We build rack servers around one SP5 processor that gives off 500 W, more than air can carry away in our low chassis. We need a liquid cold plate for it, 20,000 a year.

It sits on the processor's lid, 69 x 72.4 mm, with most of the heat in the middle, in a band along the longer side. The socket's frame has six upright M3 studs: four on a 50 x 109 mm rectangle, and two 85 mm apart on its short centre line. Each has 3 mm of thread above a shoulder, which lies 3.1 mm below the lid's top and takes a seating torque of 1.1 to 1.5 N m. A 12 mm circle round each stud is free down to the shoulder; otherwise the frame stays below the lid's top. The plate must also press the processor on its contacts, with 1.1 to 1.8 kN in all.

Our loop gives 0.75 l/min of water with 25% propylene glycol, at up to 60 °C and filtered to 25 microns. Please keep the pressure drop under 0.35 bar and the lid within 20 K of the incoming coolant, grease not counted. The loop runs at 5 bar; the plate must survive 15. Nobody can bleed it in the rack, so it must clear its own air. It is shipped dry, down to -40 °C.

Hoses are 6.35 mm bore and 9.5 mm outside, and get pulled with up to 30 N. Most chassis take both out at the rear; a few, with more height, take them upward. With hoses to the rear, keep within 135 x 105 mm and 38 mm above the lid. Dry mass: 750 g at most.

Technicians swap it in the server with a T20 driver. Nothing may drop into the machine, and since the frame is symmetrical, it must be plain which way round the plate goes.

Aim for 60 euros to make. The maker builds liquid-cooling parts. It can pay for moulds, but its presses are light, and it assembles by hand in simple nests.

---

**What 500 W and 15 bar ask for**

At 0.75 l/min the coolant takes up about 49 W/K, so 500 W warms it by 10 K. That is half of my 20 K, so it matters where the cold coolant arrives. If it enters at one side of the lid and leaves at the other, the far side sits in coolant 10 K warmer. I feed it in along the middle, over the heat, and let it run out to both sides.

Bare copper in the middle offers 39 x 52 mm, about 2,000 mm2. Fins 0.2 mm thick, 0.2 apart and 2.4 high give 131 x 2 x 39 x 2.4 = 24,500 mm2 on the same spot. To share the flow evenly, I put a nozzle plate over them with 39 holes of 0.3 mm in three staggered rows. Their area is 2.76 mm2, so the jets run at 12.5 cm3/s / 2.76 mm2 = 4.5 m/s. With a discharge coefficient of 0.75 that costs about 0.19 bar, far more than any difference along the header, so all the jets run alike. Holes of 0.15 mm would need 156 per plate for the same area; the price argues for 39, cut by laser. The plate stands 1.4 mm above the fins.

The base must be copper, and stay hard. Between the seal's long sides it spans 46 mm and is 4.8 mm thick over the lid. As a supported plate at 15 bar it sees about 0.48 x 1.5 x (46/4.8)² = 66 MPa, and I estimate peaks near 100, or more once the joint opens and the screws further out carry it. Soft copper yields at about 70 MPa. That rules out a hot forging or a brazed joint, so I mill half-hard plate, skive the fins and lap the contact face last.

**A top that can be moulded**

The base alone weighs about 0.38 kg, half the allowance. A brass top would weigh five times a plastic one and need milling 20,000 times a year. Aluminium would corrode in a loop with copper. I mould the manifold in PPS with 40% glass, with walls of about 3 mm, cored-out bars and a side core for each port. The price decides this too.

The outer seal encloses about 3,430 mm2, so 15 bar lifts the top with 5.1 kN. Eighteen thread-cutting case screws hold the rim, but on the long sides they stand 18 mm outside the seal. Four M4 tie screws therefore go close to the seal's ends, in dry wells. They reach 4.2 mm into the copper, more than the 3 mm flange has, so I run the 1.8 mm contact pad on beyond the lid at both ends. Their tapped holes come out 0.8 mm clear of the lid.

I estimate that the joint still opens 0.32 mm at 15 bar. A seal 2 mm high, squeezed by 25%, would keep only 0.18 mm. One 4 mm high is squeezed by 1 mm and keeps 0.68. It is EPDM, which suits glycol and the cold.

Inside, a softer EPDM mat covers the fins, so the coolant has to run their length. A bead of the manifold bites 0.4 mm into it and parts inlet from return. The header is only 2 mm high so that the flow sweeps air out through the jets, and the return has a level roof that opens into the outlet's bay.

**Pressing in the middle**

Coil springs under six screw heads could give 230 N each. But they would pull on the rim, up to 60 mm from the centre, and bend the copper away from the lid where the heat is. A single leaf spring across the top presses in the middle instead.

The two side screws are the difficulty. A straight arm from the spine to each leaves a lever of 23.7 mm. Bent 1.7 mm at 2.66 mm thick and 10 wide, on a stiff root, it would see about 2,500 MPa. So these arms become hooks, which leave the spine further along and turn back to the screw. I estimate 330 N from each hook and 150 or 215 N from each corner arm, 1.4 kN in all, at about 815 MPa. That needs hardened spring strip. The maker's presses are too light to blank it, so it is laser cut.

Each screw has a tapped end that runs down its stud and stops on the shoulder. Travel sets the force, not the fitter's torque. An error of 0.3 mm in the stack is 0.3/1.7, or 18%. A small collar with round edges lets the tilting arm rock under the head. An E-clip below the base keeps each screw captive, yet lets it rise 1.5 mm, 0.2 more than clears the stud. Two pegs reach 1.95 mm into the load plate, so it stays located when the unit is lifted by it.

**Getting two hoses out**

Barbs on top would have to stand above or beside the spring. I put the ports in the sides of the manifold, 19.3 mm above the lid, with one moulded elbow design for both. Barbs moulded on the manifold would need another mould for the chassis with upward hoses; an elbow turning on two O-rings serves them all. At 15 bar it is pushed out with 72 mm2 x 1.5 = 109 N, which a stainless fork in a groove of its spigot takes. The grooves are turned after moulding, so no parting line lies under an O-ring.

The outlet's hose has to pass the right-hand screw and go under that hook. Level, a 9.5 mm hose clears the unbent hook by 0.45 mm. It clears the screw's shank by 0.45 mm too, but only by 0.1 once pressure has pushed the elbow out against its fork. The hook comes down by up to 1.7 mm when it is tightened, so this elbow is turned 2° below level. Where the hose meets the hook, 51 mm on, it then lies 51 x tan 2° = 1.8 mm lower.

**Putting it together by hand**

The manifold lies wet side up in a nest. Elbows with O-rings go in from the sides, then the forks drop into the bays. The nozzle plate and the mat close them in, and the outer seal is pressed into its groove. The base comes down on two pegs that fit one way only, and the case screws go in. Turned over, the unit takes the tie screws and is flushed and tested; the load plate, collars, screws and clips come last. The case and tie screws, washers, E-clips and O-rings are bought in standard sizes.

**Check against the brief**

The two hose clamps named below come in the box and sit on the hoses, so the model that follows doesn't show them.

- Footprint: met, 119 x 95 mm over the load plate, of 135 x 105.
- Height with hoses to the rear: met, 30.2 mm with the screws tight and 33.4 with them fully raised, of 38. An elbow turned upright reaches 43.3 mm, so it suits only the taller chassis.
- Mass: met, 647 g of 750.
- Lid within 20 K of the coolant: to be tested; I estimate 12 to 16 K.
- Pressure drop: to be tested; I estimate 0.25 bar.
- 5 bar in service, 15 bar survived: to be tested by bursting samples. The manifold and the opening joint are the weak spots. Before release, the peaks in the manifold at 60 °C, weld lines included, and in the base with the joint open have to be worked out.
- Clamping force: to be tested; 1.4 kN, or about 1.15 to 1.65 with 0.3 mm of stack error. Screw length, collar thickness and the flatness of the arms all count in that error. The force also goes with the cube of the strip's thickness, so at 1.15 kN only 0.04 mm may be missing from it; the strip needs that tolerance.
- Studs: fit met, as the screws stand on 50 x 109 and 85 mm, end 3.1 mm below the lid's top and carry 9 mm clips in the 12 mm circles; all six screws must be started before any is tightened. Seating torque not shown: 1.5 N m pulls about 1,500/(0.2 x 3) = 2,500 N, some 400 MPa on the screw's end ring, so its strength class must be set to suit.
- Clearing air: to be tested. A plain dome over each port's bay would stand above the bore and might keep 0.1 to 0.2 cm3. Both roofs therefore step down, to 0.2 mm above the spigot and, beyond its end, to the top of the bore. That leaves about 0.05 cm3 in each bay, and the test has to show that the flow carries it off.
- Hose pull of 30 N: to be tested for grip. The spigot sees about 8 MPa at its outer O-ring groove. At 5 bar the coolant adds 47 mm2 x 0.5 = 23 N, and a hose that slips off sprays it hot into a live server. Each hose therefore gets a stainless ear clamp behind the barbs, closed with pincers before the plate goes into the server. Barbs 5 mm long would leave a neck of 4.3 mm, too short for the clamp's 5 mm band, so they are 4.4 mm long and the neck is 5.5.
- Hose directions: upward met; to the rear to be tested, since under pressure a 9.5 mm hose passes the right-hand screw by only 0.1 mm. The hose's tolerance can use that up, so the port has to move inward or the elbow's end play shrink. Thicker hose has to leave upward. A clamp need not: the outlet's barb ends 34 - 24 = 10 mm short of that screw's axis. The inlet's neck ends 49.5 - 49.2 = 0.3 mm before the spring's left rear arm, so a clamp that sits on the neck stays clear of the arm, bent or not.
- Coolant at 60 °C and -40 °C dry: the materials suit both; the seals are to be tested cold. Grit of 25 microns passes the narrowest gaps, 0.2 mm.
- T20 and no loose parts: met for the plate itself, with six captive screws. Its clamped hoses come out with it, so the loop has to part at their far ends; the buyer must confirm that it does.
- Way round: met. One cut corner among three round ones would not show it plainly, as the frame has nothing to match that corner. So the manifold also carries a moulded arrow marked REAR, and IN and OUT near its ports, in letters 4 mm high that neither the spring nor a hose hides. Still, nothing stops a careless fitter from turning the plate half round.
- 60 euros: not costed; the maker has to price it at 20,000 a year. The moulded top, the 39 laser-cut holes, the single spring and the shared elbow serve it.

design.py (build123d, millimetres) builds the pieces and their assembly, and ends with product, the parts list, where each made piece names the folder of its shop programs. Its other words: bodies: what moves as one, the first standing still; joins: how the copies of a body hold; joints: a tree, each at 0 in the pose drawn; after: joints that move first; holds_by: the pair that keeps a setting, or hand, or load; stops: copies that meet at the end of a range; followers: pushed along until they touch; order: each copy with the way it comes from, and how far; show: about six seconds of the product at work; prop: only held or worked on; part_of: the larger machine; limbs: a latch, tab or flap that bends as part of its piece; yearly: how many are made in a year; spec: the ratings, loads, sizes and flows of such a product; tools: tool points with their payload; tolerances: datums, sizes and fits that matter, by piece.

FILE: design.py
"""Jet-impingement liquid cold plate for an SP5 server processor: 500 W at 0.75 l/min, 5 bar."""
from math import atan, cos, degrees, dist, radians, sin, sqrt, tan

from build123d import *


# Footprint, and the six screws for the SP5 frame in the order of tightening: x, y, and the way to the nearest edge
WIDTH, LENGTH, CORNER_R, KEY_CUT = 92, 117, 18, 10
SIDE_X, END_X, END_Y = 42.5, 25, 54.5
MOUNTS = [(-SIDE_X, 0, 180), (SIDE_X, 0, 0), (-END_X, -END_Y, -90), (END_X, END_Y, 90), (END_X, -END_Y, -90), (-END_X, END_Y, 90)]
DRILL_POINT = 140

# Base
BASE_T, MOUNT_HOLE = 3, 5.5
RELIEF_R, RELIEF_DEPTH, FLARE = 5.1, 0.5, 15
PAD_W, PAD_L, PAD_R, PAD_H = 70, 73, 3, 1.8  # contact pad for the SP5 lid
TONGUE_W, TONGUE_Y = 34, 44.5  # the pad runs on past the lid at both ends and takes the tie screws
FIN_W, FIN_PITCH, FIN_H, FIN_L, FIN_COUNT = 0.2, 0.4, 2.4, 39, 131  # skived fins under the jets, along x
FIELD_L = FIN_PITCH * (FIN_COUNT - 1) + FIN_W
DOWELS, DOWEL_D, DOWEL_H = [(s * 37, -48) for s in (1, -1)], 2.5, 2.8  # pegs of the manifold guide the base on, one way only

# Nozzle plate: three staggered rows of jets along the dies, 4.5 m/s
NOZZLE_T, NOZZLE_PLAY = 0.3, 0.2
JET_D = 0.3
JET_ROW, JET_PITCH = 2.4, 3.9
JETS = [(JET_ROW * i, JET_PITCH * (j + i / 3)) for i in range(-1, 2) for j in range(-6, 7)]

# Case screws, one under each boss of the rim
BOSS_X, BOSS_STEP, END_BOSS, PORT_BOSS = 41.3, 16, 17, (42.3, -43)
SIDE_BOSSES = [PORT_BOSS] + [(BOSS_X, BOSS_STEP * (i + 0.5)) for i in range(-2, 3)]
BOSSES = [(s * x, s * y) for s in (1, -1) for x, y in SIDE_BOSSES + [(i * END_BOSS, END_Y) for i in (-1, 0, 1)]]
CASE_D, CASE_L, CASE_HEAD, CASE_SUNK = 2.5, 8, 4.7, 0.5
CASE_HOLE, PILOT_D, PILOT_DEPTH, PILOT_MOUTH = 2.9, 2.1, 6.3, 2.7

# Tie screws: ISO 4762 M4 x 12 at 0.6 N m, dry, just outside the outer seal; they take most of the pressure's lift off the case screws
TIE_Y, TIE_STEP = 39, 11
TIES = [(s * x, s * TIE_Y) for s in (1, -1) for x in (0, TIE_STEP)]
TIE_D, TIE_PITCH, TIE_L, TIE_HEAD, TIE_KEY = 4, 0.7, 12, 7, 3
TIE_GRIP, TIE_HOLE = 4.2, 4.5  # the copper is tapped right through
WELL_W = 9.3  # each pair stands in a well that also cores out the hump's end
WELL_LINE = [(x, TIE_Y + s * WELL_W / 2, 1.5) for x, s in ((-9.8, -1), (19, -1), (19, 1), (-13.8, 1))]
WASHER_D, WASHER_BORE, WASHER_T = 9, 4.3, 0.8  # ISO 7089 M4
TIE_SEAT = TIE_L - TIE_GRIP - WASHER_T

# Manifold, heights above its sealing face
WALL, DRAFT, FINE_DRAFT = 3, 1, 0.6
FLANGE_H, APRON_H, APRON_INSET, NOTCH_R = 2.5, 3.5, 6.4, 3.3
BAR_W, BAR_H, BOSS_D, RIB_T = 5, 7.3, 5.6, 1.3
CORNER_RIB_H, CORNER_RIB_INSETS = 4.7, (2.4, 5.9)
DECK_W, DECK_L, DECK_H, DECK_R, RIB_H, RIB_PITCH = 76, 102, 8.5, 12, 6.5, 8
HUMP_W, HUMP_L, HUMP_H, HUMP_R, HUMP_BLEND = 44, 90, 15, 4.5, 1.5
CROWN_W, CROWN_L, CROWN_H = 25, 55, 18.7
SEAT_W, SEAT_L, SEAT_H = 21, 4, 19.7  # the load plate bears on this bar alone, so that its spine bends too
PORT_Y, PORT_Z, DOME_X, DOME_R, DOME_FACE, DOME_EDGE = 34, 14.5, 19.3, 9, 24, 0.8
NOSE_R, NOSE_FACE, SCOOP_R = 7, 28, 9.8
ROOM_W, BAY_X, BAY_R, SOCKET_D = HUMP_W - 2 * WALL, 18.5, 6.3, 9.6
ROOM_FACE = ROOM_W / 2 - PORT_Z * tan(radians(DRAFT))
HEADER_W, HEADER_L, HEADER_H = 14, 51, 2  # low, so that the flow sweeps the air out
DUCT_W, DUCT_Y, DUCT_L, DUCT_ANGLE = 8, 18.5, 20, 138  # from the header to the inlet's bay
RETURN_R = 1.4
CELL_H, CELL_SKIN = 4, 3.5  # core-outs under the deck: x, y, width, length
CELLS = [*[(30, RIB_PITCH * (i + 0.5), 8, 5) for i in (-6, *range(-4, 6))],
         *[(END_BOSS * (i + 0.5) / 2, 46.5, 5.5, 4) for i in range(-1, 2)], (20.5, 43, 5, 11), (TIE_STEP / 2, 41.3, 3.2, 3.6)]

# Raised marks on the deck: block letters, measured in strokes, and the foot and top of the hole in some
STROKE, MARK_H = 0.8, 0.4
MARKS = [("REAR>", -24.7, -12), ("IN", -24.7, 13.5), ("OUT", 28.7, -18)]
LETTERS = {
    "A": [(0, 0), (1, 0), (1, 1.5), (2, 1.5), (2, 0), (3, 0), (3, 5), (0, 5)],
    "E": [(0, 0), (3, 0), (3, 1), (1, 1), (1, 2), (2.5, 2), (2.5, 3), (1, 3), (1, 4), (3, 4), (3, 5), (0, 5)],
    "I": [(0, 0), (1, 0), (1, 5), (0, 5)],
    "N": [(0, 0), (1, 0), (1, 3.2), (3, 0), (4, 0), (4, 5), (3, 5), (3, 1.8), (1, 5), (0, 5)],
    "O": [(0, 0), (3, 0), (3, 5), (0, 5)],
    "R": [(0, 0), (1, 0), (1, 2), (2, 0), (3, 0), (2, 2), (3, 2), (3, 5), (0, 5)],
    "T": [(1, 0), (2, 0), (2, 4), (3, 4), (3, 5), (0, 5), (0, 4), (1, 4)],
    "U": [(0, 0), (3, 0), (3, 5), (2, 5), (2, 1), (1, 1), (1, 5), (0, 5)],
    ">": [(0, 2), (2, 2), (2, 0.5), (5, 2.5), (2, 4.5), (2, 3), (0, 3)],
}
LETTER_HOLES = {"A": (2.5, 4), "O": (1, 4), "R": (3, 4)}

# Outer seal: a tall section, which keeps its squeeze when the case breathes; corners of its centre line with their radii
SEAL_X, SEAL_Y, LEG_Y = 23, 34, 44.5
SEAL_LINE = [(s * x, s * y, r) for s in (1, -1) for x, y, r in ((SEAL_X, SEAL_Y, 4), (-3, SEAL_Y, 6), (-13, LEG_Y, 6), (-SEAL_X, LEG_Y, 4))]
SEAL_W, SEAL_H, SQUEEZE, GROOVE_W, LIP, PIPS = 2, 4, 0.25, 2.9, 1.25, 16
POCKET_INSET = GROOVE_W / 2 + LIP

# Inner seal: a mat on the fins, with a window under the jets. A bead of the manifold rings the inlet side and bites into it
MAT_T, MAT_W, MAT_PLAY, WINDOW_W, RETURN_L = 1.4, 36, 0.15, 7, 46
BEAD_W, BITE, BEAD_X, BEAD_Y, BEAD_LEG = 1, 0.4, 12, 27.2, (-19.55, 41.1)
BEAD_LINE = [(-BEAD_X, -BEAD_Y, 2), (BEAD_X, -BEAD_Y, 2), (BEAD_X, BEAD_Y, 2), (-1.5, BEAD_Y, 3), (-14.5, BEAD_LEG[1], 3), (*BEAD_LEG, 1), (BEAD_LEG[0], 27, 2), (-BEAD_X, 20, 3)]
MAT_H = FIN_H + MAT_T
POCKET_H = MAT_H + NOZZLE_T

# Elbow, measured from the crossing of its bores
ELBOW_X, ELBOW_RISE, TUBE_D, NECK_D = 34.8, (-2, 6), 7.4, 6.6  # the outlet's hose dips under the right hook
BORE_D, SPIGOT_BORE = 4.3, 4.7
SHOULDER_D, SHOULDER_T, SHOULDER_AT = 13.6, 2.2, ELBOW_X - NOSE_FACE - 0.1
KEEL_R, KEEL_T, DISC_D, DISC_T, DISC_AT = 5.7, 1.4, 12.6, 1.2, 8.5
BARB_D, BARB_ROOT, BARB_L, BARB_END = 7.7, 6.4, 4.4, 24  # 1/4 in push-on barb for hose of 6.35 bore; 9.5 outside passes the screws level, thicker hose leaves upward
SPIGOT_D, SEAT_D, RING_W, RING_AT = 9.4, 7.2, 2, (9.6, 13)
RING_BORE, CORD = 7, 1.5  # two O-rings
FORK_W, FORK_T, FORK_GROOVE, FORK_TIP, FORK_PLAY = 11.8, 0.76, 0.9, 2.4, 0.15
FORK_DROP, END_PLAY = 0.35, 0.2  # room under the fork, and between it and the wall
FORK_AT = ELBOW_X - ROOM_FACE + END_PLAY
SPIGOT_END = FORK_AT + FORK_GROOVE + 1.6
SPIGOT_GROOVES = [(at - RING_W / 2, RING_W) for at in RING_AT] + [(FORK_AT, FORK_GROOVE)]

# Load plate
PLATE_T, ARM_W, SPINE_W, NECK_X, WAIST_Y, EYE_D = 2.66, 10, 30, 3.8, 23, 5.6
HOOK_ROOT, HOOK_IN, HOOK_OUT = 6, (39.5, 17), (44.5, 26.7)
ARM_BEND = 1.7  # at the collars' rims; the hooks then pull with 330 N and the corner arms with 150 and 215 N: 1.4 kN in all
PEG_Y, PEG_D, PEG_H = 9, 2.8, 1.95  # two pegs centre the load plate, and reach further into it than the keepers let it rise
PEG_HOLE, PEG_DEPTH = 3, 2.2

# Mounting screw: its tapped end runs down an M3 stud of the socket's frame and stops on the stud's shoulder
HEAD_D, HEAD_H, HEAD_R, SHANK_D = 9, 3.3, 1, 5
DRIVE_D, DRIVE_DEPTH, DRIVE_MOUTH = 3.95, 2.4, 6  # ISO 10664 T20
STUD_D, STUD_PITCH, STUD_L = 3, 0.5, 3
STUD_MOUTH, STUD_DEPTH, TAP_DEPTH, TIP_EDGE = 3.9, 4.5, 6, 0.1  # the countersunk mouth leads the screw on to its stud
CLIP_SEAT, CLIP_T, CLIP_GROOVE, TIP_L = 4, 0.7, 0.75, 1.5  # DIN 6799 4
COLLAR_D, COLLAR_BORE, COLLAR_T, COLLAR_EDGE = 7.6, 5.3, 1.4, 0.4
LIFT = STUD_L - ARM_BEND + 0.2  # the screws can rise clear of their studs, with some to spare, while the base lies on the lid

# SP5 processor, which is no part of the product
CHIP_W, CHIP_L, CHIP_H = 72, 75.4, 4

# Heights in the product
BASE_Z = CHIP_H + PAD_H
SEAL_Z = BASE_Z + BASE_T
PLATE_Z = SEAL_Z + SEAT_H
HEAD_Z = PLATE_Z + PLATE_T + COLLAR_T
KEEPER_Z = BASE_Z + RELIEF_DEPTH - LIFT - CLIP_T
SHANK_L = HEAD_Z - KEEPER_Z + TIP_L


def footprint(inset=0):
    """Three round corners, and a cut one that shows which way the plate goes on."""
    x, y, cut = WIDTH / 2 - inset, LENGTH / 2 - inset, KEY_CUT - inset * (2 - sqrt(2))
    with BuildSketch() as s:
        Polygon((-x, -y), (x - cut, -y), (x, cut - y), (x, y), (-x, y), align=None)
        fillet([v for v in s.vertices() if v.X < 0 or v.Y > 0], CORNER_R - inset)
    return s.sketch


def notches(radius):
    """A flared notch from each mounting screw out through the edge."""
    a, reach = radians(FLARE), 6
    root, mouth = (-radius * sin(a), radius * cos(a)), (reach, radius / cos(a) + reach * tan(a))
    with BuildSketch() as s:
        with Locations([Location((x, y), turn) for x, y, turn in MOUNTS]):
            Circle(radius)
            Polygon((root[0], -root[1]), (mouth[0], -mouth[1]), mouth, root, align=None)
    return s.sketch


def drilled(d, depth):
    """A blind hole up from z = 0, ending in the drill's point."""
    with BuildPart() as p:
        with BuildSketch(Plane.XZ):
            Polygon((0, 0), (d / 2, 0), (d / 2, depth), (0, depth + d / 2 / tan(radians(DRILL_POINT / 2))), align=None)
        revolve(axis=Axis.Z)
    return p.part


def peg(d, height):
    with BuildPart() as p:
        Cone(d / 2, d / 2 - height * tan(radians(DRAFT)), height, align=(Align.CENTER, Align.CENTER, Align.MIN))
        chamfer(p.edges().sort_by(Axis.Z)[-1], 0.3)
    return p.part


def outline(corners, grow=0):
    """A polygon of corners (x, y, radius), grown outward."""
    with BuildSketch() as s:
        Polygon([c[:2] for c in corners], align=None)
        for x, y, r in corners:
            if r:
                fillet(s.vertices().sort_by_distance((x, y))[0], r)
        if grow:
            offset(amount=grow)
    return s.sketch


def band(corners, width):
    with BuildSketch() as s:
        add(outline(corners, width / 2))
        add(outline(corners, -width / 2), mode=Mode.SUBTRACT)
    return s.sketch


def contact_pad():
    half = [(PAD_W / 2, -PAD_L / 2), (PAD_W / 2, PAD_L / 2), (TONGUE_W / 2, TONGUE_Y), (-TONGUE_W / 2, TONGUE_Y)]
    return outline([(s * x, s * y, PAD_R) for s in (1, -1) for x, y in half])


def make_base():
    with BuildPart() as p:
        extrude(footprint(), BASE_T)
        extrude(contact_pad(), -PAD_H)
        extrude(notches(RELIEF_R), RELIEF_DEPTH, mode=Mode.SUBTRACT)
        for d, places in ((MOUNT_HOLE, [m[:2] for m in MOUNTS]), (TIE_D, TIES), (CASE_HOLE, DOWELS)):
            with Locations(places):
                Hole(d / 2)
        with Locations([Location((x, y, 0), (180, 0, 0)) for x, y in BOSSES]):
            CounterSinkHole(CASE_HOLE / 2, CASE_HEAD / 2 + CASE_SUNK, counter_sink_angle=90)
        with BuildSketch(Plane.XY.offset(BASE_T)):
            with GridLocations(0, FIN_PITCH, 1, FIN_COUNT):
                Rectangle(FIN_L, FIN_W)
        extrude(amount=FIN_H)
    return p.part


def make_nozzle_plate():
    """It lies inside the manifold's bead, and fits one way only."""
    with BuildPart() as p:
        with BuildSketch():
            add(outline(BEAD_LINE, -BEAD_W / 2 - NOZZLE_PLAY))
            with Locations(JETS):
                Circle(JET_D / 2, mode=Mode.SUBTRACT)
        extrude(amount=NOZZLE_T)
    return p.part


def make_inner_seal():
    """It covers the fins, so that the coolant runs their length to the notch on each side; its thick ends stand on the copper."""
    with BuildPart() as p:
        with BuildSketch():
            add(outline(SEAL_LINE, -POCKET_INSET - MAT_PLAY))
            RectangleRounded(WINDOW_W, FIELD_L - 2 * FIN_PITCH, 1, mode=Mode.SUBTRACT)
            with GridLocations(MAT_W + WINDOW_W, 0, 2, 1):
                RectangleRounded(WINDOW_W, RETURN_L, 1, mode=Mode.SUBTRACT)
        extrude(amount=-MAT_H)
        with Locations((0, 0, -MAT_T)):
            Box(WIDTH, FIELD_L + 4 * MAT_PLAY, FIN_H, align=(Align.CENTER, Align.CENTER, Align.MAX), mode=Mode.SUBTRACT)
    return p.part


def make_outer_seal():
    """Pips keep it upright in its groove, and hold it there."""
    line = outline(SEAL_LINE).wire()
    with BuildPart() as p:
        extrude(band(SEAL_LINE, SEAL_W), SEAL_H / 2, both=True)
        fillet(p.edges().group_by(Axis.Z)[0] + p.edges().group_by(Axis.Z)[-1], 0.45 * SEAL_W)
        with Locations([line @ ((i + 0.5) / PIPS) for i in range(PIPS)]):
            Cylinder(GROOVE_W / 2 + 0.05, SEAL_H - SEAL_W)
    return p.part


def both_ends(shape):
    return [shape, shape.rotate(Axis.Z, 180)]


def drafted(sketch, height, angle):
    with BuildPart() as p:
        extrude(sketch, height)
    foot = Plane.XY.offset(sketch.center().Z)
    return [s.draft([f for f in s.faces() if abs(f.normal_at().Z) < 0.5], foot, angle) for s in p.solids()]


def dome(radius, centre, face, foot, edge=0):
    """A round-backed arch over the outlet port, from the height foot upward and out to the plane face."""
    a = radians(DRAFT)
    spring = (radius * cos(a), PORT_Z + radius * sin(a))
    with BuildPart() as p:
        with BuildSketch(Plane.YZ.offset(centre).shift_origin((centre, -PORT_Y, 0))):
            with BuildLine():
                Polyline((0, PORT_Z + radius), (0, foot), (spring[0] + (spring[1] - foot) * tan(a), foot), spring)
                RadiusArc(spring, (0, PORT_Z + radius), -radius)
            make_face()
        revolve(axis=Axis((centre, -PORT_Y, 0), (0, 0, 1)), revolution_arc=180)
        extrude(p.faces().filter_by(Plane.YZ), radius)
        split(bisect_by=face, keep=Keep.BOTTOM)
        if edge:
            fillet(p.faces().sort_by(Axis.X)[-1].edges().sort_by(Axis.Z)[1:], edge)
    return p.part


def port_cone(radius, start, end, taper):
    """A drafted round on the outlet port's axis, which the side core forms."""
    with BuildPart(Plane.YZ.offset(start).shift_origin((start, -PORT_Y, PORT_Z))) as p:
        Cone(radius, radius - (end - start) * tan(radians(taper)), end - start, align=(Align.CENTER, Align.CENTER, Align.MIN))
    return p.part


def scoop(end):
    """The way of the side core that forms the outlet's nose; the elbow swings in it."""
    with BuildPart() as p:
        add(port_cone(SCOOP_R, DOME_FACE, end, -DRAFT))
        with Locations((DOME_FACE, -PORT_Y, RIB_H)):
            Box(end - DOME_FACE, 2 * NOSE_R + 0.2, PORT_Z - RIB_H, align=(Align.MIN, Align.CENTER, Align.MIN))
    return p.part


def duct(length, width):
    with BuildSketch() as s:
        with Locations(Location((0, DUCT_Y), DUCT_ANGLE)):
            SlotCenterPoint((length / 2, 0), (length, 0), width)
    return s.sketch


def deck():
    """It slopes up from the rim to the foot of the hump, and dips in front of each port."""
    ledge, dip = HUMP_BLEND + 0.3, PORT_Z - RIB_H
    with BuildPart() as valley:
        with BuildSketch(Plane.YZ.offset(DOME_FACE).shift_origin((DOME_FACE, -PORT_Y, RIB_H))):
            Polygon((-DOME_R, 0), (DOME_R, 0), (DOME_R + 3 * dip, dip), (-DOME_R - 3 * dip, dip), align=None)
        extrude(amount=DECK_W / 2 - DOME_FACE)
        fillet(valley.edges().group_by(Axis.X)[0].sort_by(Axis.Z)[:3], 2.5)
    with BuildPart() as p:
        with BuildSketch(Plane.XY.offset(APRON_H)):
            RectangleRounded(DECK_W, DECK_L, DECK_R)
        with BuildSketch(Plane.XY.offset(DECK_H)):
            RectangleRounded(HUMP_W + 2 * ledge, HUMP_L + 2 * ledge, HUMP_R + ledge)
        loft(ruled=True)
        add(both_ends(valley.part), mode=Mode.SUBTRACT)
    return p.part


def hump():
    """The deck, the long hump on it, and the crown that carries the load plate, cored out from above."""
    with BuildPart() as p:
        add(deck())
        for width, length, foot, top, edge in ((HUMP_W, HUMP_L, DECK_H, HUMP_H, 3), (CROWN_W, CROWN_L, HUMP_H, CROWN_H, 1)):
            with BuildSketch(Plane.XY.offset(foot)):
                RectangleRounded(width, length, HUMP_R)
            extrude(amount=top - foot, taper=DRAFT)
            fillet(p.faces().filter_by(Plane.XY).sort_by(Axis.Z)[-2].inner_wires()[0].edges(), HUMP_BLEND)
            fillet(p.edges().group_by(Axis.Z)[-1], edge)
        with BuildSketch(Plane.XY.offset(CROWN_H)):
            RectangleRounded(SEAT_W, SEAT_L, 1)
        extrude(amount=SEAT_H - CROWN_H)
        with Locations([(0, s * PEG_Y, CROWN_H) for s in (1, -1)]):
            add(peg(PEG_D, SEAT_H + PEG_H - CROWN_H))
        add(crown_cells(), mode=Mode.SUBTRACT)
    return p.part


def crown_cells():
    """Dry cells over the header and the duct, between the seat, the ribs of the pegs and the crown's ends"""
    floor = POCKET_H + HEADER_H + WALL - 0.5
    with BuildSketch(Plane.XY.offset(floor)) as cells:
        for y0, y1 in ((SEAT_L / 2 + 0.3, PEG_Y - PEG_D / 2 - 0.3), (PEG_Y + PEG_D / 2 + 0.3, CROWN_L / 2 - WALL)):
            with GridLocations(0, y0 + y1, 1, 2):
                RectangleRounded(CROWN_W - 2 * WALL, y1 - y0, 1.2)
        add(duct(0.6 * DUCT_L, DUCT_W - 2))
    with BuildPart() as p:
        add(drafted(cells.sketch, CROWN_H - floor, -DRAFT))
        fillet(p.edges().group_by(Axis.Z)[0], 0.8)
    return p.part


def deck_cells():
    """Dry cells under the deck, between its ribs"""
    with BuildSketch() as cells:
        for x, y, width, length in CELLS:
            with Locations((x, y), (-x, -y)):
                RectangleRounded(width, length, 1.2)
    with BuildPart() as p:
        add(drafted(cells.sketch, CELL_H, DRAFT))
        add(deck().moved(Pos(Z=-CELL_SKIN)), mode=Mode.INTERSECT)
    return p.part


def marks():
    """They read toward the rear, beside the hump, where neither the load plate nor a hose hides them."""
    with BuildPart() as p:
        with BuildSketch():
            for word, x, y in MARKS:
                for letter in word:
                    with Locations(Location((x, y), 90)):
                        Polygon([(STROKE * u, STROKE * v) for u, v in LETTERS[letter]], align=None)
                        if letter in LETTER_HOLES:
                            foot, top = LETTER_HOLES[letter]
                            Polygon([(STROKE * u, STROKE * v) for u, v in ((1, foot), (2, foot), (2, top), (1, top))], align=None, mode=Mode.SUBTRACT)
                    y += STROKE * (max(u for u, _ in LETTERS[letter]) + 1)
        extrude(amount=DECK_H + MARK_H)
        add(deck().moved(Pos(Z=MARK_H)), mode=Mode.INTERSECT)
    return p.part

def rim():
    """Screw bosses joined by cored bars, a guard behind each mounting screw, and low ribs round the corners."""
    side = [b[1] for b in SIDE_BOSSES]
    bays = [((BOSS_X, (a + b) / 2), b - a, 90) for a, b in zip(side, side[1:]) if a * b > 0] + [((s * END_BOSS / 2, END_Y), END_BOSS, 0) for s in (1, -1)]
    bays = [(Location((s * x, s * y), turn), span) for (x, y), span, turn in bays for s in (1, -1)]
    inner_x, inner_y = BOSS_X - BAR_W / 2, END_Y - BAR_W / 2
    with BuildSketch() as guards:
        with Locations([m[:2] for m in MOUNTS]):
            Circle(NOTCH_R + RIB_T + 0.3)
        Rectangle(2 * (inner_x + RIB_T), LENGTH - 2 * CORNER_RIB_INSETS[0], mode=Mode.INTERSECT)
        with GridLocations(2 * inner_x + RIB_T, 0, 2, 1):
            Rectangle(RIB_T, BOSS_STEP)
    with BuildSketch() as walls:
        for inset in CORNER_RIB_INSETS:
            add(footprint(inset))
            add(footprint(inset + RIB_T), mode=Mode.SUBTRACT)
        Rectangle(2 * END_X, LENGTH, mode=Mode.SUBTRACT)
        Rectangle(WIDTH, 2 * side[-1], mode=Mode.SUBTRACT)
        add(guards.sketch)
        with GridLocations(0, 2 * (inner_y + RIB_T) + BAR_W, 1, 2):
            Rectangle(2 * END_X, BAR_W, mode=Mode.SUBTRACT)
        with GridLocations(0, 2 * inner_y + RIB_T, 1, 2):
            Rectangle(2 * END_X, RIB_T)
        for place, span in bays:
            with Locations(place):
                Rectangle(span, BAR_W)
    with BuildPart() as dish:  # the ribs sweep down from the bars
        with Locations([(s * (END_X + BOSS_STEP), t * (side[-1] + BOSS_D / 4 + BOSS_STEP), CORNER_RIB_H + BAR_H / 2) for s in (1, -1) for t in (1, -1)]):
            Box(2 * BOSS_STEP, 2 * BOSS_STEP, BAR_H)
        fillet(dish.edges().group_by(Axis.Z)[0], BAR_W)
    with BuildPart() as p:
        add(drafted(walls.sketch, BAR_H, FINE_DRAFT))
        add(dish.part, mode=Mode.SUBTRACT)
        with BuildSketch():
            with Locations(BOSSES):
                Circle(BOSS_D / 2)
        extrude(amount=BAR_H, taper=DRAFT)
        with BuildSketch(Plane.XY.offset(BAR_H)):
            for place, span in bays:
                with Locations(place):
                    RectangleRounded(span - BOSS_D, BAR_W - 2 * RIB_T, 0.4)
        extrude(amount=-BAR_H, taper=DRAFT, mode=Mode.SUBTRACT)
        with Locations([(x, y, BAR_H) for x, y in BOSSES]):  # vent pin marks
            Hole(0.6, 0.15)
    return p.part

def bay(wall):
    """The outlet port's bay: its roof steps down to the spigot and, beyond its end, to the top of the bore, so that little air stays."""
    with BuildPart() as p:
        add(dome(BAY_R, BAY_X, wall, 0))
        for end, top in ((ROOM_W, SPIGOT_D / 2 + 0.2), (ELBOW_X - SPIGOT_END - 0.3, SPIGOT_BORE / 2)):
            with Locations((end, -PORT_Y, PORT_Z + top)):
                Box(ROOM_W, ROOM_W, BAY_R, align=(Align.MAX, Align.CENTER, Align.MIN), mode=Mode.SUBTRACT)
    return p.part


def chambers():
    """The wet side: a low header feeds the jets; the tall return round it rises to the outlet without a pocket"""
    wall = Plane((ROOM_W / 2, 0, 0), z_dir=(1, 0, tan(radians(DRAFT))))
    with BuildSketch(Plane.XY.offset(POCKET_H)) as ring:
        RectangleRounded(ROOM_W - 0.3, 2 * (SEAL_Y - POCKET_INSET) - 0.3, RETURN_R + 0.2)
        add(outline(BEAD_LINE, BEAD_W / 2 + 0.2), mode=Mode.SUBTRACT)
        offset(amount=-RETURN_R)
        offset(amount=RETURN_R)
    with BuildPart() as p:
        add(drafted(ring.sketch, HUMP_H - WALL - POCKET_H, DRAFT))
        fillet(p.edges().group_by(Axis.Z)[-1], RETURN_R - 0.2)
        add(drafted(outline(SEAL_LINE, -POCKET_INSET), POCKET_H, FINE_DRAFT))
        add(both_ends(bay(wall)))
        with BuildSketch(Plane.XY.offset(POCKET_H)):
            RectangleRounded(HEADER_W, HEADER_L, 2)
            add(duct(DUCT_L, DUCT_W))
        extrude(amount=HEADER_H)
        extrude(Pos(Z=POCKET_H) * band(BEAD_LINE, BEAD_W), -NOZZLE_T - BITE, mode=Mode.SUBTRACT)
    return p.part


def make_manifold():
    with BuildPart() as p:
        with BuildSketch() as flange:
            add(footprint())
            add(notches(NOTCH_R), mode=Mode.SUBTRACT)
            fillet(flange.vertices().filter_by(lambda v: not footprint(0.2).is_inside(v) and min(dist((v.X, v.Y), m[:2]) for m in MOUNTS) < 2 * NOTCH_R), 2)
        extrude(amount=FLANGE_H)
        extrude(footprint(APRON_INSET), APRON_H)
        add(rim())
        add(hump())
        add(marks())
        with BuildSketch(Plane.XY.offset(APRON_H)):  # ribs from the deck to the rim
            with Locations([(s * (BOSS_X - BAR_W / 2 - 5.5), s * RIB_PITCH * i) for s in (1, -1) for i in range(-3, 5)]):
                Rectangle(12, RIB_T)
            with GridLocations(END_BOSS / 2, 2 * (END_Y - BAR_W / 2 - 2), 5, 2):
                Rectangle(RIB_T, 5)
        extrude(amount=RIB_H - APRON_H, taper=DRAFT)
        add(both_ends(dome(DOME_R, DOME_X, Plane.YZ.offset(DOME_FACE), APRON_H, DOME_EDGE)))
        add(both_ends(scoop(WIDTH / 2)), mode=Mode.SUBTRACT)
        add(both_ends(port_cone(NOSE_R, DOME_FACE, NOSE_FACE, DRAFT)))
        add(drafted(notches(NOTCH_R), BAR_H, -DRAFT), mode=Mode.SUBTRACT)
        add(chambers(), mode=Mode.SUBTRACT)
        with Locations([Plane((s * NOSE_FACE, -s * PORT_Y, PORT_Z), z_dir=(s, 0, 0)) for s in (1, -1)]):
            CounterSinkHole(SOCKET_D / 2, SOCKET_D / 2 + 0.4, NOSE_FACE - BAY_X, 50)
        extrude(band(SEAL_LINE, GROOVE_W), SEAL_H * (1 - SQUEEZE), mode=Mode.SUBTRACT)
        add(deck_cells(), mode=Mode.SUBTRACT)
        with Locations([Location((x, y, 0), (180, 0, 0)) for x, y in BOSSES]):
            CounterSinkHole(PILOT_D / 2, PILOT_MOUTH / 2, PILOT_DEPTH, 90)
        add(both_ends(*drafted(Pos(Z=TIE_SEAT) * outline(WELL_LINE), HUMP_H - TIE_SEAT, -FINE_DRAFT)), mode=Mode.SUBTRACT)
        with BuildSketch():
            with Locations(TIES):
                Circle(TIE_HOLE / 2)
        extrude(amount=TIE_SEAT, taper=-FINE_DRAFT, mode=Mode.SUBTRACT)
        with Locations(DOWELS):
            add(peg(DOWEL_D, DOWEL_H), rotation=(180, 0, 0))
    return p.part


def elbow_bores():
    """Two drafted bores: the spigot's ends round, just past the crossing, and the barb's runs into it."""
    with BuildPart() as spigot:
        with BuildSketch(Plane((-SPIGOT_END, 0, 0), z_dir=(1, 0, 0))):
            Circle(SPIGOT_BORE / 2)
        extrude(amount=SPIGOT_END + BORE_D / 2, taper=FINE_DRAFT)
        fillet(spigot.faces().sort_by(Axis.X)[-1].edges(), BORE_D / 3)
    with BuildPart() as barb:
        with BuildSketch(Plane.XZ.offset(-BARB_END)):
            Circle(BORE_D / 2)
        extrude(amount=BARB_END, taper=FINE_DRAFT)
    return [spigot.part, barb.part]


def elbow_blank():
    """As moulded: the spigot points along -x, the barb along +y."""
    tube, neck, shoulder, spigot, disc, root, barb = (d / 2 for d in (TUBE_D, NECK_D, SHOULDER_D, SPIGOT_D, DISC_D, BARB_ROOT, BARB_D))
    back, lean = SHOULDER_AT - SHOULDER_T, 0.1  # flat faces lean, for draft
    with BuildPart() as p:
        with BuildSketch() as s:
            Polygon((tube, 0), (tube, tube), (1 - back, tube), (1 - back - lean, tube + 0.5), (lean - back, tube + 0.5), (-back, shoulder), (lean - SHOULDER_AT, shoulder), (-SHOULDER_AT, spigot),
                    (0.4 - SPIGOT_END, spigot), (-SPIGOT_END, spigot - 0.4), (-SPIGOT_END, 0), align=None)
            fillet(s.vertices().sort_by_distance((tube, tube))[0], tube - 0.2)
        revolve(axis=Axis.X)
        with BuildSketch():
            Polygon((0, 0), (neck, 0), (neck, DISC_AT - lean), (disc, DISC_AT), (disc, DISC_AT + DISC_T - lean), (root, DISC_AT + DISC_T),
                    *[point for n in (2, 1) for point in ((root, BARB_END - n * BARB_L - lean), (barb, BARB_END - n * BARB_L))], (root - lean, BARB_END), (0, BARB_END), align=None)
        revolve(axis=Axis.Y)
        with BuildSketch() as keel:
            with Locations((KEEL_R, -KEEL_R)):
                Rectangle(KEEL_R + back + 0.5, KEEL_R, align=(Align.MAX, Align.MIN))
                Rectangle(KEEL_R, KEEL_R + DISC_AT + 0.5, align=(Align.MAX, Align.MIN))
            fillet(keel.vertices().sort_by_distance((KEEL_R, -KEEL_R))[0], KEEL_R)
        extrude(amount=KEEL_T / 2, both=True)
        add(elbow_bores(), mode=Mode.SUBTRACT)
    return p.part


def make_elbow():
    """The grooves are turned and the end barb is formed in a sleeve, so that no parting line crosses a seal."""
    with BuildPart() as p:
        add(elbow_blank())
        with BuildSketch():
            for at, width in SPIGOT_GROOVES:
                with Locations((-at, SEAT_D / 2)):
                    Rectangle(width, SPIGOT_D, align=(Align.MAX, Align.MIN))
        revolve(axis=Axis.X, mode=Mode.SUBTRACT)
    return p.part


def make_fork():
    """Slides into the spigot's groove from inside the port's bay; the nozzle plate or the inner seal keeps it from dropping out."""
    with BuildPart() as p:
        with BuildSketch() as s:
            with Locations((0, FORK_TIP)):
                Rectangle(FORK_W, FORK_TIP + PORT_Z - POCKET_H - FORK_DROP, align=(Align.CENTER, Align.MAX))
                SlotCenterToCenter(2 * FORK_TIP, SEAT_D + 2 * FORK_PLAY, rotation=90, mode=Mode.SUBTRACT)
            fillet([v for v in s.vertices() if abs(v.Y) > 1], 0.9)
        extrude(amount=FORK_T)
    return p.part


def load_plate_outline():
    """Six leaf springs on one spine; the hooks make the middle arms longer and so softer."""
    tip, inner, outer, spine = END_X + ARM_W / 2, END_Y - ARM_W / 2, END_Y + ARM_W / 2, SPINE_W / 2
    half = [(tip, -outer, 4), (tip, -inner, 4), (NECK_X, -inner, 2.5), (spine, -WAIST_Y, 40), (spine, HOOK_ROOT, 4),
            (spine + HOOK_IN[1] - HOOK_ROOT, HOOK_IN[1], 8), (*HOOK_IN, 10), (HOOK_IN[0], 0, 0), (HOOK_OUT[0], 0, 0), (*HOOK_OUT, 18),
            (spine + 0.5, HOOK_OUT[1], 8), (NECK_X, inner, 2.5), (tip, inner, 4), (tip, outer, 4)]
    with BuildSketch() as s:
        add(outline([(k * x, k * y, r) for k in (1, -1) for x, y, r in half]))
        with Locations([m[:2] for m in MOUNTS[:2]]):
            Circle(ARM_W / 2)
        fillet(s.vertices().filter_by(lambda v: abs(v.X) > HOOK_IN[0] - 0.1 and 1 < abs(v.Y) < ARM_W / 2), 2)
        with Locations([m[:2] for m in MOUNTS]):
            Circle(EYE_D / 2, mode=Mode.SUBTRACT)
    return s.sketch


def make_load_plate():
    with BuildPart() as p:
        extrude(load_plate_outline(), PLATE_T)
        with GridLocations(0, 2 * PEG_Y, 1, 2):
            Cylinder(PEG_HOLE / 2, 2 * PEG_DEPTH, mode=Mode.SUBTRACT)
    return p.part


def six_lobes(across):
    with BuildSketch() as s:
        Circle(0.44 * across)
        with PolarLocations(0.535 * across, 6, 30):
            Circle(0.175 * across, mode=Mode.SUBTRACT)
        with PolarLocations(0.4 * across, 6):
            Circle(0.1 * across)
    return s.sketch


def make_mounting_screw():
    shank, end, groove = SHANK_D / 2, -SHANK_L, TIP_L - SHANK_L
    with BuildPart() as p:
        with BuildSketch(Plane.XZ) as s:
            Polygon((0, end + STUD_MOUTH / 2), (STUD_MOUTH / 2, end), (shank - TIP_EDGE, end), (shank, end + TIP_EDGE), (shank, groove), (CLIP_SEAT / 2, groove), (CLIP_SEAT / 2, groove + CLIP_GROOVE), (shank, groove + CLIP_GROOVE),
                    (shank, 0), (HEAD_D / 2, 0), (HEAD_D / 2, HEAD_H), (DRIVE_MOUTH / 2, HEAD_H), (0, HEAD_H - DRIVE_MOUTH / 4), align=None)
            for corner, r in (((HEAD_D / 2, HEAD_H), HEAD_R), ((HEAD_D / 2, 0), 0.3), ((shank, 0), 0.2)):
                fillet(s.vertices().sort_by_distance(corner)[0], r)
        revolve(axis=Axis.Z)
        extrude(Pos(Z=HEAD_H) * six_lobes(DRIVE_D), -DRIVE_DEPTH, mode=Mode.SUBTRACT)
        with Locations((0, 0, end)):
            add(drilled(STUD_D - STUD_PITCH, TAP_DEPTH), mode=Mode.SUBTRACT)
            Cylinder(STUD_D / 2, 2 * STUD_DEPTH, mode=Mode.SUBTRACT)
    return p.part


def flat_ring(d, bore, thickness):
    with BuildPart() as p:
        with BuildSketch():
            Circle(d / 2)
            Circle(bore / 2, mode=Mode.SUBTRACT)
        extrude(amount=thickness)
    return p.part


def make_collar():
    """Its round edges let the bent arm rock under the head."""
    with BuildPart() as p:
        add(flat_ring(COLLAR_D, COLLAR_BORE, COLLAR_T))
        fillet(p.edges().filter_by(GeomType.CIRCLE).group_by(SortBy.RADIUS)[-1], COLLAR_EDGE)
    return p.part


def make_keeper():
    with BuildPart() as p:
        with BuildSketch():
            Circle(4.5)
            Circle(CLIP_SEAT / 2, mode=Mode.SUBTRACT)
            Polygon((0, -1.7), (2, -1.7), (5, -2.6), (5, 2.6), (2, 1.7), (0, 1.7), align=None, mode=Mode.SUBTRACT)
        extrude(amount=CLIP_T)
    return p.part


def make_case_screw():
    with BuildPart() as p:
        with BuildSketch(Plane.XZ):
            Polygon((0, 0), (0, -CASE_L), (CASE_D / 2 - 0.3, -CASE_L), (CASE_D / 2, 0.3 - CASE_L), (CASE_D / 2, (CASE_D - CASE_HEAD) / 2), (CASE_HEAD / 2, 0), align=None)
        revolve(axis=Axis.Z)
        extrude(six_lobes(2.4), -1, mode=Mode.SUBTRACT)
    return p.part


def make_tie_screw():
    with BuildPart() as p:
        with BuildSketch(Plane.XZ) as s:
            Polygon((0, -TIE_L), (TIE_D / 2, -TIE_L), (TIE_D / 2, 0), (TIE_HEAD / 2, 0), (TIE_HEAD / 2, TIE_D), (0, TIE_D), align=None)
            chamfer([s.vertices().sort_by_distance(corner)[0] for corner in ((TIE_D / 2, -TIE_L), (TIE_HEAD / 2, TIE_D))], 0.3)
        revolve(axis=Axis.Z)
        with BuildSketch(Plane.XY.offset(TIE_D)):
            RegularPolygon(TIE_KEY / 2, 6, major_radius=False)
        extrude(amount=-0.55 * TIE_D, mode=Mode.SUBTRACT)
    return p.part


def make_o_ring():
    with BuildPart() as p:
        Torus((RING_BORE + CORD) / 2, CORD / 2)
    return p.part


def make_processor():
    with BuildPart() as p:
        with BuildSketch():
            Rectangle(CHIP_W, CHIP_L)
        extrude(amount=CHIP_H / 2)
        with BuildSketch():
            RectangleRounded(CHIP_W - 3, CHIP_L - 3, 3)
        extrude(amount=CHIP_H)
    return p.part


# The outlet is at the front on the right, the inlet at the back on the left; both barbs point to the rear
PORTS = [Pos(s * ELBOW_X, -s * PORT_Y, SEAL_Z + PORT_Z) for s in (1, -1)]
ELBOWS = [port * Rot(X=rise) * Rot(Y=turn) for port, rise, turn in zip(PORTS, ELBOW_RISE, (0, 180))]

if __name__ == "__main__":
    elbow, fork, ring, case_screw = make_elbow(), make_fork(), make_o_ring(), make_case_screw()
    screw, collar, keeper = make_mounting_screw(), make_collar(), make_keeper()
    tie, washer = make_tie_screw(), flat_ring(WASHER_D, WASHER_BORE, WASHER_T)
    assembly = Compound(children=[
        Pos(Z=BASE_Z) * make_base(),  # Base-1
        Pos(Z=SEAL_Z + MAT_H) * make_nozzle_plate(),  # Nozzle plate-1
        Pos(Z=SEAL_Z) * make_manifold(),  # Manifold-1
        Pos(Z=SEAL_Z + MAT_H) * make_inner_seal(),  # Inner seal-1
        Pos(Z=SEAL_Z + SEAL_H * (1 - SQUEEZE) / 2) * make_outer_seal(),  # Outer seal-1
        *[Pos(x, y, BASE_Z + CASE_SUNK) * Rot(X=180) * case_screw for x, y in BOSSES],  # Case screw
        *[Pos(x, y, SEAL_Z + TIE_SEAT) * washer for x, y in TIES],  # Tie washer
        *[Pos(x, y, SEAL_Z + TIE_SEAT + WASHER_T) * tie for x, y in TIES],  # Tie screw, thread lock
        *[place * elbow for place in ELBOWS],  # Elbow
        *[place * Pos(X=-at) * Rot(Y=90) * ring for place in ELBOWS for at in RING_AT],  # O-ring
        *[Rot(Z=turn) * Pos(ELBOW_X - FORK_AT - (FORK_GROOVE + FORK_T) / 2, -PORT_Y, SEAL_Z + PORT_Z) * Rot(90, 90, 0) * fork for turn in (0, 180)],  # Elbow fork
        Pos(Z=PLATE_Z) * make_load_plate(),  # Load plate-1
        *[Pos(x, y, PLATE_Z + PLATE_T) * collar for x, y, _ in MOUNTS],  # Collar
        *[Pos(x, y, HEAD_Z) * screw for x, y, _ in MOUNTS],  # Mounting screw
        *[Location((x, y, KEEPER_Z), turn + 180) * keeper for x, y, turn in MOUNTS],  # Keeper
        Pos() * make_processor(),  # Processor-1
    ])


def copies(name, count):
    return [f"{name}-{n + 1}" for n in range(count)]


SIX = range(1, len(MOUNTS) + 1)
TURNS = 360 * ARM_BEND / STUD_PITCH
HOOK_X, HOOK_Y, END_ROOT = CROWN_W / 2, HOOK_OUT[1] + 5, 2 * PEG_Y
LEAVES = [  # name, screws, box, root, axis, lever
    ("left hook", (1,), [[-WIDTH, -HOOK_Y], [-HOOK_X, ARM_W / 2 + 1]], (-HOOK_X, 0), (0, -1, 0), SIDE_X - HOOK_X),
    ("right hook", (2,), [[HOOK_X, -ARM_W / 2 - 1], [WIDTH, HOOK_Y]], (HOOK_X, 0), (0, 1, 0), SIDE_X - HOOK_X),
    ("front arms", (3, 5), [[-WIDTH, -LENGTH], [WIDTH, -END_ROOT]], (0, -END_ROOT), (1, 0, 0), END_Y - END_ROOT),
    ("rear arms", (4, 6), [[-WIDTH, END_ROOT], [WIDTH, LENGTH]], (0, END_ROOT), (-1, 0, 0), END_Y - END_ROOT),
]
MOUTHS = [list((place * Pos(Y=BARB_END - 1)).position) for place in ELBOWS]

product = {
    "name": "CPU liquid cold plate",
    "yearly": 20000,
    "part_of": "server with an SP5 socket",

    "pieces": {
        "Base": {"folder": "base", "material": "copper", "finish": "copper"},  # C110, half hard
        "Nozzle plate": {"folder": "nozzle_plate", "material": "stainless steel 316", "finish": "stainless steel"},
        "Manifold": {"folder": "manifold", "material": "PPS-GF40", "finish": "black plastic"},
        "Inner seal": {"folder": "inner_seal", "material": "rubber EPDM", "finish": "black rubber"},
        "Outer seal": {"folder": "outer_seal", "material": "rubber EPDM", "finish": "black rubber"},
        "Elbow": {"folder": "elbow", "material": "PPS-GF40", "finish": "black plastic"},
        "Elbow fork": {"folder": "elbow_fork", "material": "stainless steel 316", "finish": "stainless steel"},
        "Load plate": {"folder": "load_plate", "material": "spring steel", "finish": "black paint"},
        "Mounting screw": {"folder": "mounting_screw", "material": "bolt steel 23MnB4", "finish": "nickel",
                           "threads": [{"male": False, "d": STUD_D, "pitch": STUD_PITCH, "from": [0, 0, -SHANK_L], "to": [0, 0, STUD_DEPTH - SHANK_L]}]},
        "Case screw": {"bought": "countersunk thread-cutting screw for glass-filled plastics 2.5 x 8, T8, stainless A2", "material": "stainless steel 304", "finish": "stainless steel",
                       "threads": [{"male": True, "d": CASE_D, "pitch": -1.1, "from": [0, 0, -1.5], "to": [0, 0, -CASE_L]}]},
        "Tie screw, thread lock": {"bought": "ISO4762 M4x12", "material": "stainless steel 316", "finish": "stainless steel"},
        "Tie washer": {"bought": "ISO7089 M4", "material": "stainless steel 316", "finish": "stainless steel"},
        "O-ring": {"bought": "ORING 7x1.5", "material": "rubber EPDM"},
        "Collar": {"folder": "collar", "material": "cold-heading steel C10C", "finish": "blackened steel"},
        "Keeper": {"bought": "DIN6799 4", "finish": "stainless steel"},
        "Processor": {"bought": "SP5 processor chip 72 x 75.4, 500 W", "finish": "nickel", "grams": 120, "prop": True},
    },
    "bodies": {
        "plate": ["Base-1"],
        "outlet": ["Elbow-1", "O-ring-1", "O-ring-2"],
        "inlet": ["Elbow-2", "O-ring-3", "O-ring-4"],
        **{f"screw {n}": [f"Mounting screw-{n}", f"Keeper-{n}"] for n in SIX},
    },
    # Both rest only until the screws are tightened; then they are pressed with 1.4 kN, the base through a film of grease
    "joins": [["Base-1", "Processor-1", "rests"], ["Load plate-1", "Manifold-1", "rests"]],
    "joints": [
        *[{"name": f"{body} swivel", "type": "hinge", "on": "plate", "moves": body, "at": list(port.position), "axis": [1, 0, 0], "range": swing, "holds_by": [ring, "Manifold-1"]}
          for body, port, ring, swing in zip(("outlet", "inlet"), PORTS, ("O-ring-1", "O-ring-3"), ([-9, 198], [-22, 185]))],
        *[{"name": f"tighten {n}", "type": "turn-slide", "on": "plate", "moves": f"screw {n}", "at": [x, y, HEAD_Z], "axis": [0, 0, -1], "range": [-LIFT, ARM_BEND], "holds_by": "load",
           **({"after": {f"tighten {n - 2}.slide": ARM_BEND}} if n > 4 else {})}
          for n, (x, y, _) in zip(SIX, MOUNTS)],
    ],
    "stops": [{"joint": f"tighten {n}.slide", "at": -LIFT, "between": [f"Keeper-{n}", "Base-1"]} for n in SIX],
    "limbs": [{"name": name, "of": "Load plate-1", "with": [f"Collar-{n}" for n in screws], "box": [[*box[0], -1], [*box[1], PLATE_T + 1]],
               "at": [*root, PLATE_Z + PLATE_T / 2], "axis": list(axis), "range": [0, degrees(atan(ARM_BEND / (lever - COLLAR_D / 2)))]} for name, screws, box, root, axis, lever in LEAVES],
    "followers": [{"joint": name, "between": [f"Collar-{screws[0]}", f"Mounting screw-{screws[0]}"], "toward": -1} for name, screws, *_ in LEAVES],

    "order": [
        {"put": ["Processor-1"]},
        {"group": "cold plate", "steps": [
            {"put": ["Manifold-1"]},  # it lies wet side up until the case screws are in, so that each piece stays where it is dropped
            {"group": "outlet", "steps": [{"put": ["Elbow-1"]}, {"put": ["O-ring-1", "O-ring-2"], "from": [-1, 0, 0], "travel": 15}]},
            {"put": ["@outlet"], "from": [1, 0, 0], "travel": 30},
            {"group": "inlet", "steps": [{"put": ["Elbow-2"]}, {"put": ["O-ring-3", "O-ring-4"], "from": [1, 0, 0], "travel": 15}]},
            {"put": ["@inlet"], "from": [-1, 0, 0], "travel": 30},
            {"put": copies("Elbow fork", 2), "from": [0, 0, -1], "travel": 25},
            {"put": ["Nozzle plate-1"], "from": [0, 0, -1], "travel": 15},
            {"put": ["Inner seal-1", "Outer seal-1"], "from": [0, 0, -1], "travel": 15},
            {"put": ["Base-1"], "from": [0, 0, -1], "travel": 15},
            {"put": copies("Case screw", len(BOSSES)), "from": [0, 0, -1], "travel": 15},
            {"put": copies("Tie washer", len(TIES)), "from": [0, 0, 1], "travel": 10},
            {"put": copies("Tie screw, thread lock", len(TIES)), "from": [0, 0, 1], "travel": 30},
            {"put": ["Load plate-1"], "from": [0, 0, 1], "travel": 15},
            {"put": copies("Collar", 6), "from": [0, 0, 1], "travel": 10},
            {"put": copies("Mounting screw", 6), "from": [0, 0, 1], "travel": 35},
            *[{"put": [f"Keeper-{n}"], "from": [round(cos(radians(turn))), round(sin(radians(turn))), 0], "travel": 12} for n, (_, _, turn) in zip(SIX, MOUNTS)],
        ]},
        {"put": ["@cold plate"], "from": [0, 0, 1], "travel": 20},
    ],
    "show": [
        *[{"move": {f"tighten {k}.{way}": to for k in (n, n + 1) for way, to in (("turn", TURNS), ("slide", ARM_BEND))}, "seconds": 1.2} for n in SIX[::2]],
        {"move": {"outlet swivel": 100, "inlet swivel": 100}, "seconds": 1.4},
        {"move": {"outlet swivel": 0, "inlet swivel": 0}, "seconds": 1},
    ],
    "tolerances": {"Base": {"general": "ISO 2768-mK", "datums": [[SEAL_X, 0, BASE_T]], "features": [{"at": [0, 0, -PAD_H], "place": 0.025, "ra": 0.8}]},
                   "Manifold": {"datums": [[SEAL_X + GROOVE_W - 0.5, 0, 0]], "features": [{"at": [0, 0, SEAT_H], "place": 0.08}]},
                   "Mounting screw": {"general": "ISO 2768-mK", "datums": [[COLLAR_D / 2 - 0.5, 0, 0]], "features": [{"at": [(STUD_MOUTH + SHANK_D) / 4, 0, -SHANK_L], "place": 0.05}]}},
    "spec": {
        "size": [2 * END_Y + ARM_W, 2 * SIDE_X + ARM_W, None], "grams": 647, "watts": 500, "celsius": [-40, 70],
        "mates": [["Base-1", "SP5 processor lid"], ["Mounting screw-1", "M3"], ["Elbow-1", "1/4 in hose barb"], ["Elbow-2", "1/4 in hose barb"]],
        "swap": {"pull": [0, 0, 1], "grip": "Load plate-1", "tools": True, "undo": copies("Mounting screw", 6)},
        "loop": {"of": "PG25", "lpm": 0.75, "bar": 5, "drop_bar": 0.25},
        "flows": [{"of": "PG25", "bar": 5, "in": MOUTHS[1], "out": MOUTHS[0]}],
        "loads": [{"in": "Manifold-1", "bar": 5}, {"on": "Elbow-1", "newtons": 30, "way": [0, 1, 0]},
                  {"on": "Manifold-1", "newtons": 1400, "way": [0, 0, -1], "at": [0, 0, PLATE_Z]}],
    },
}
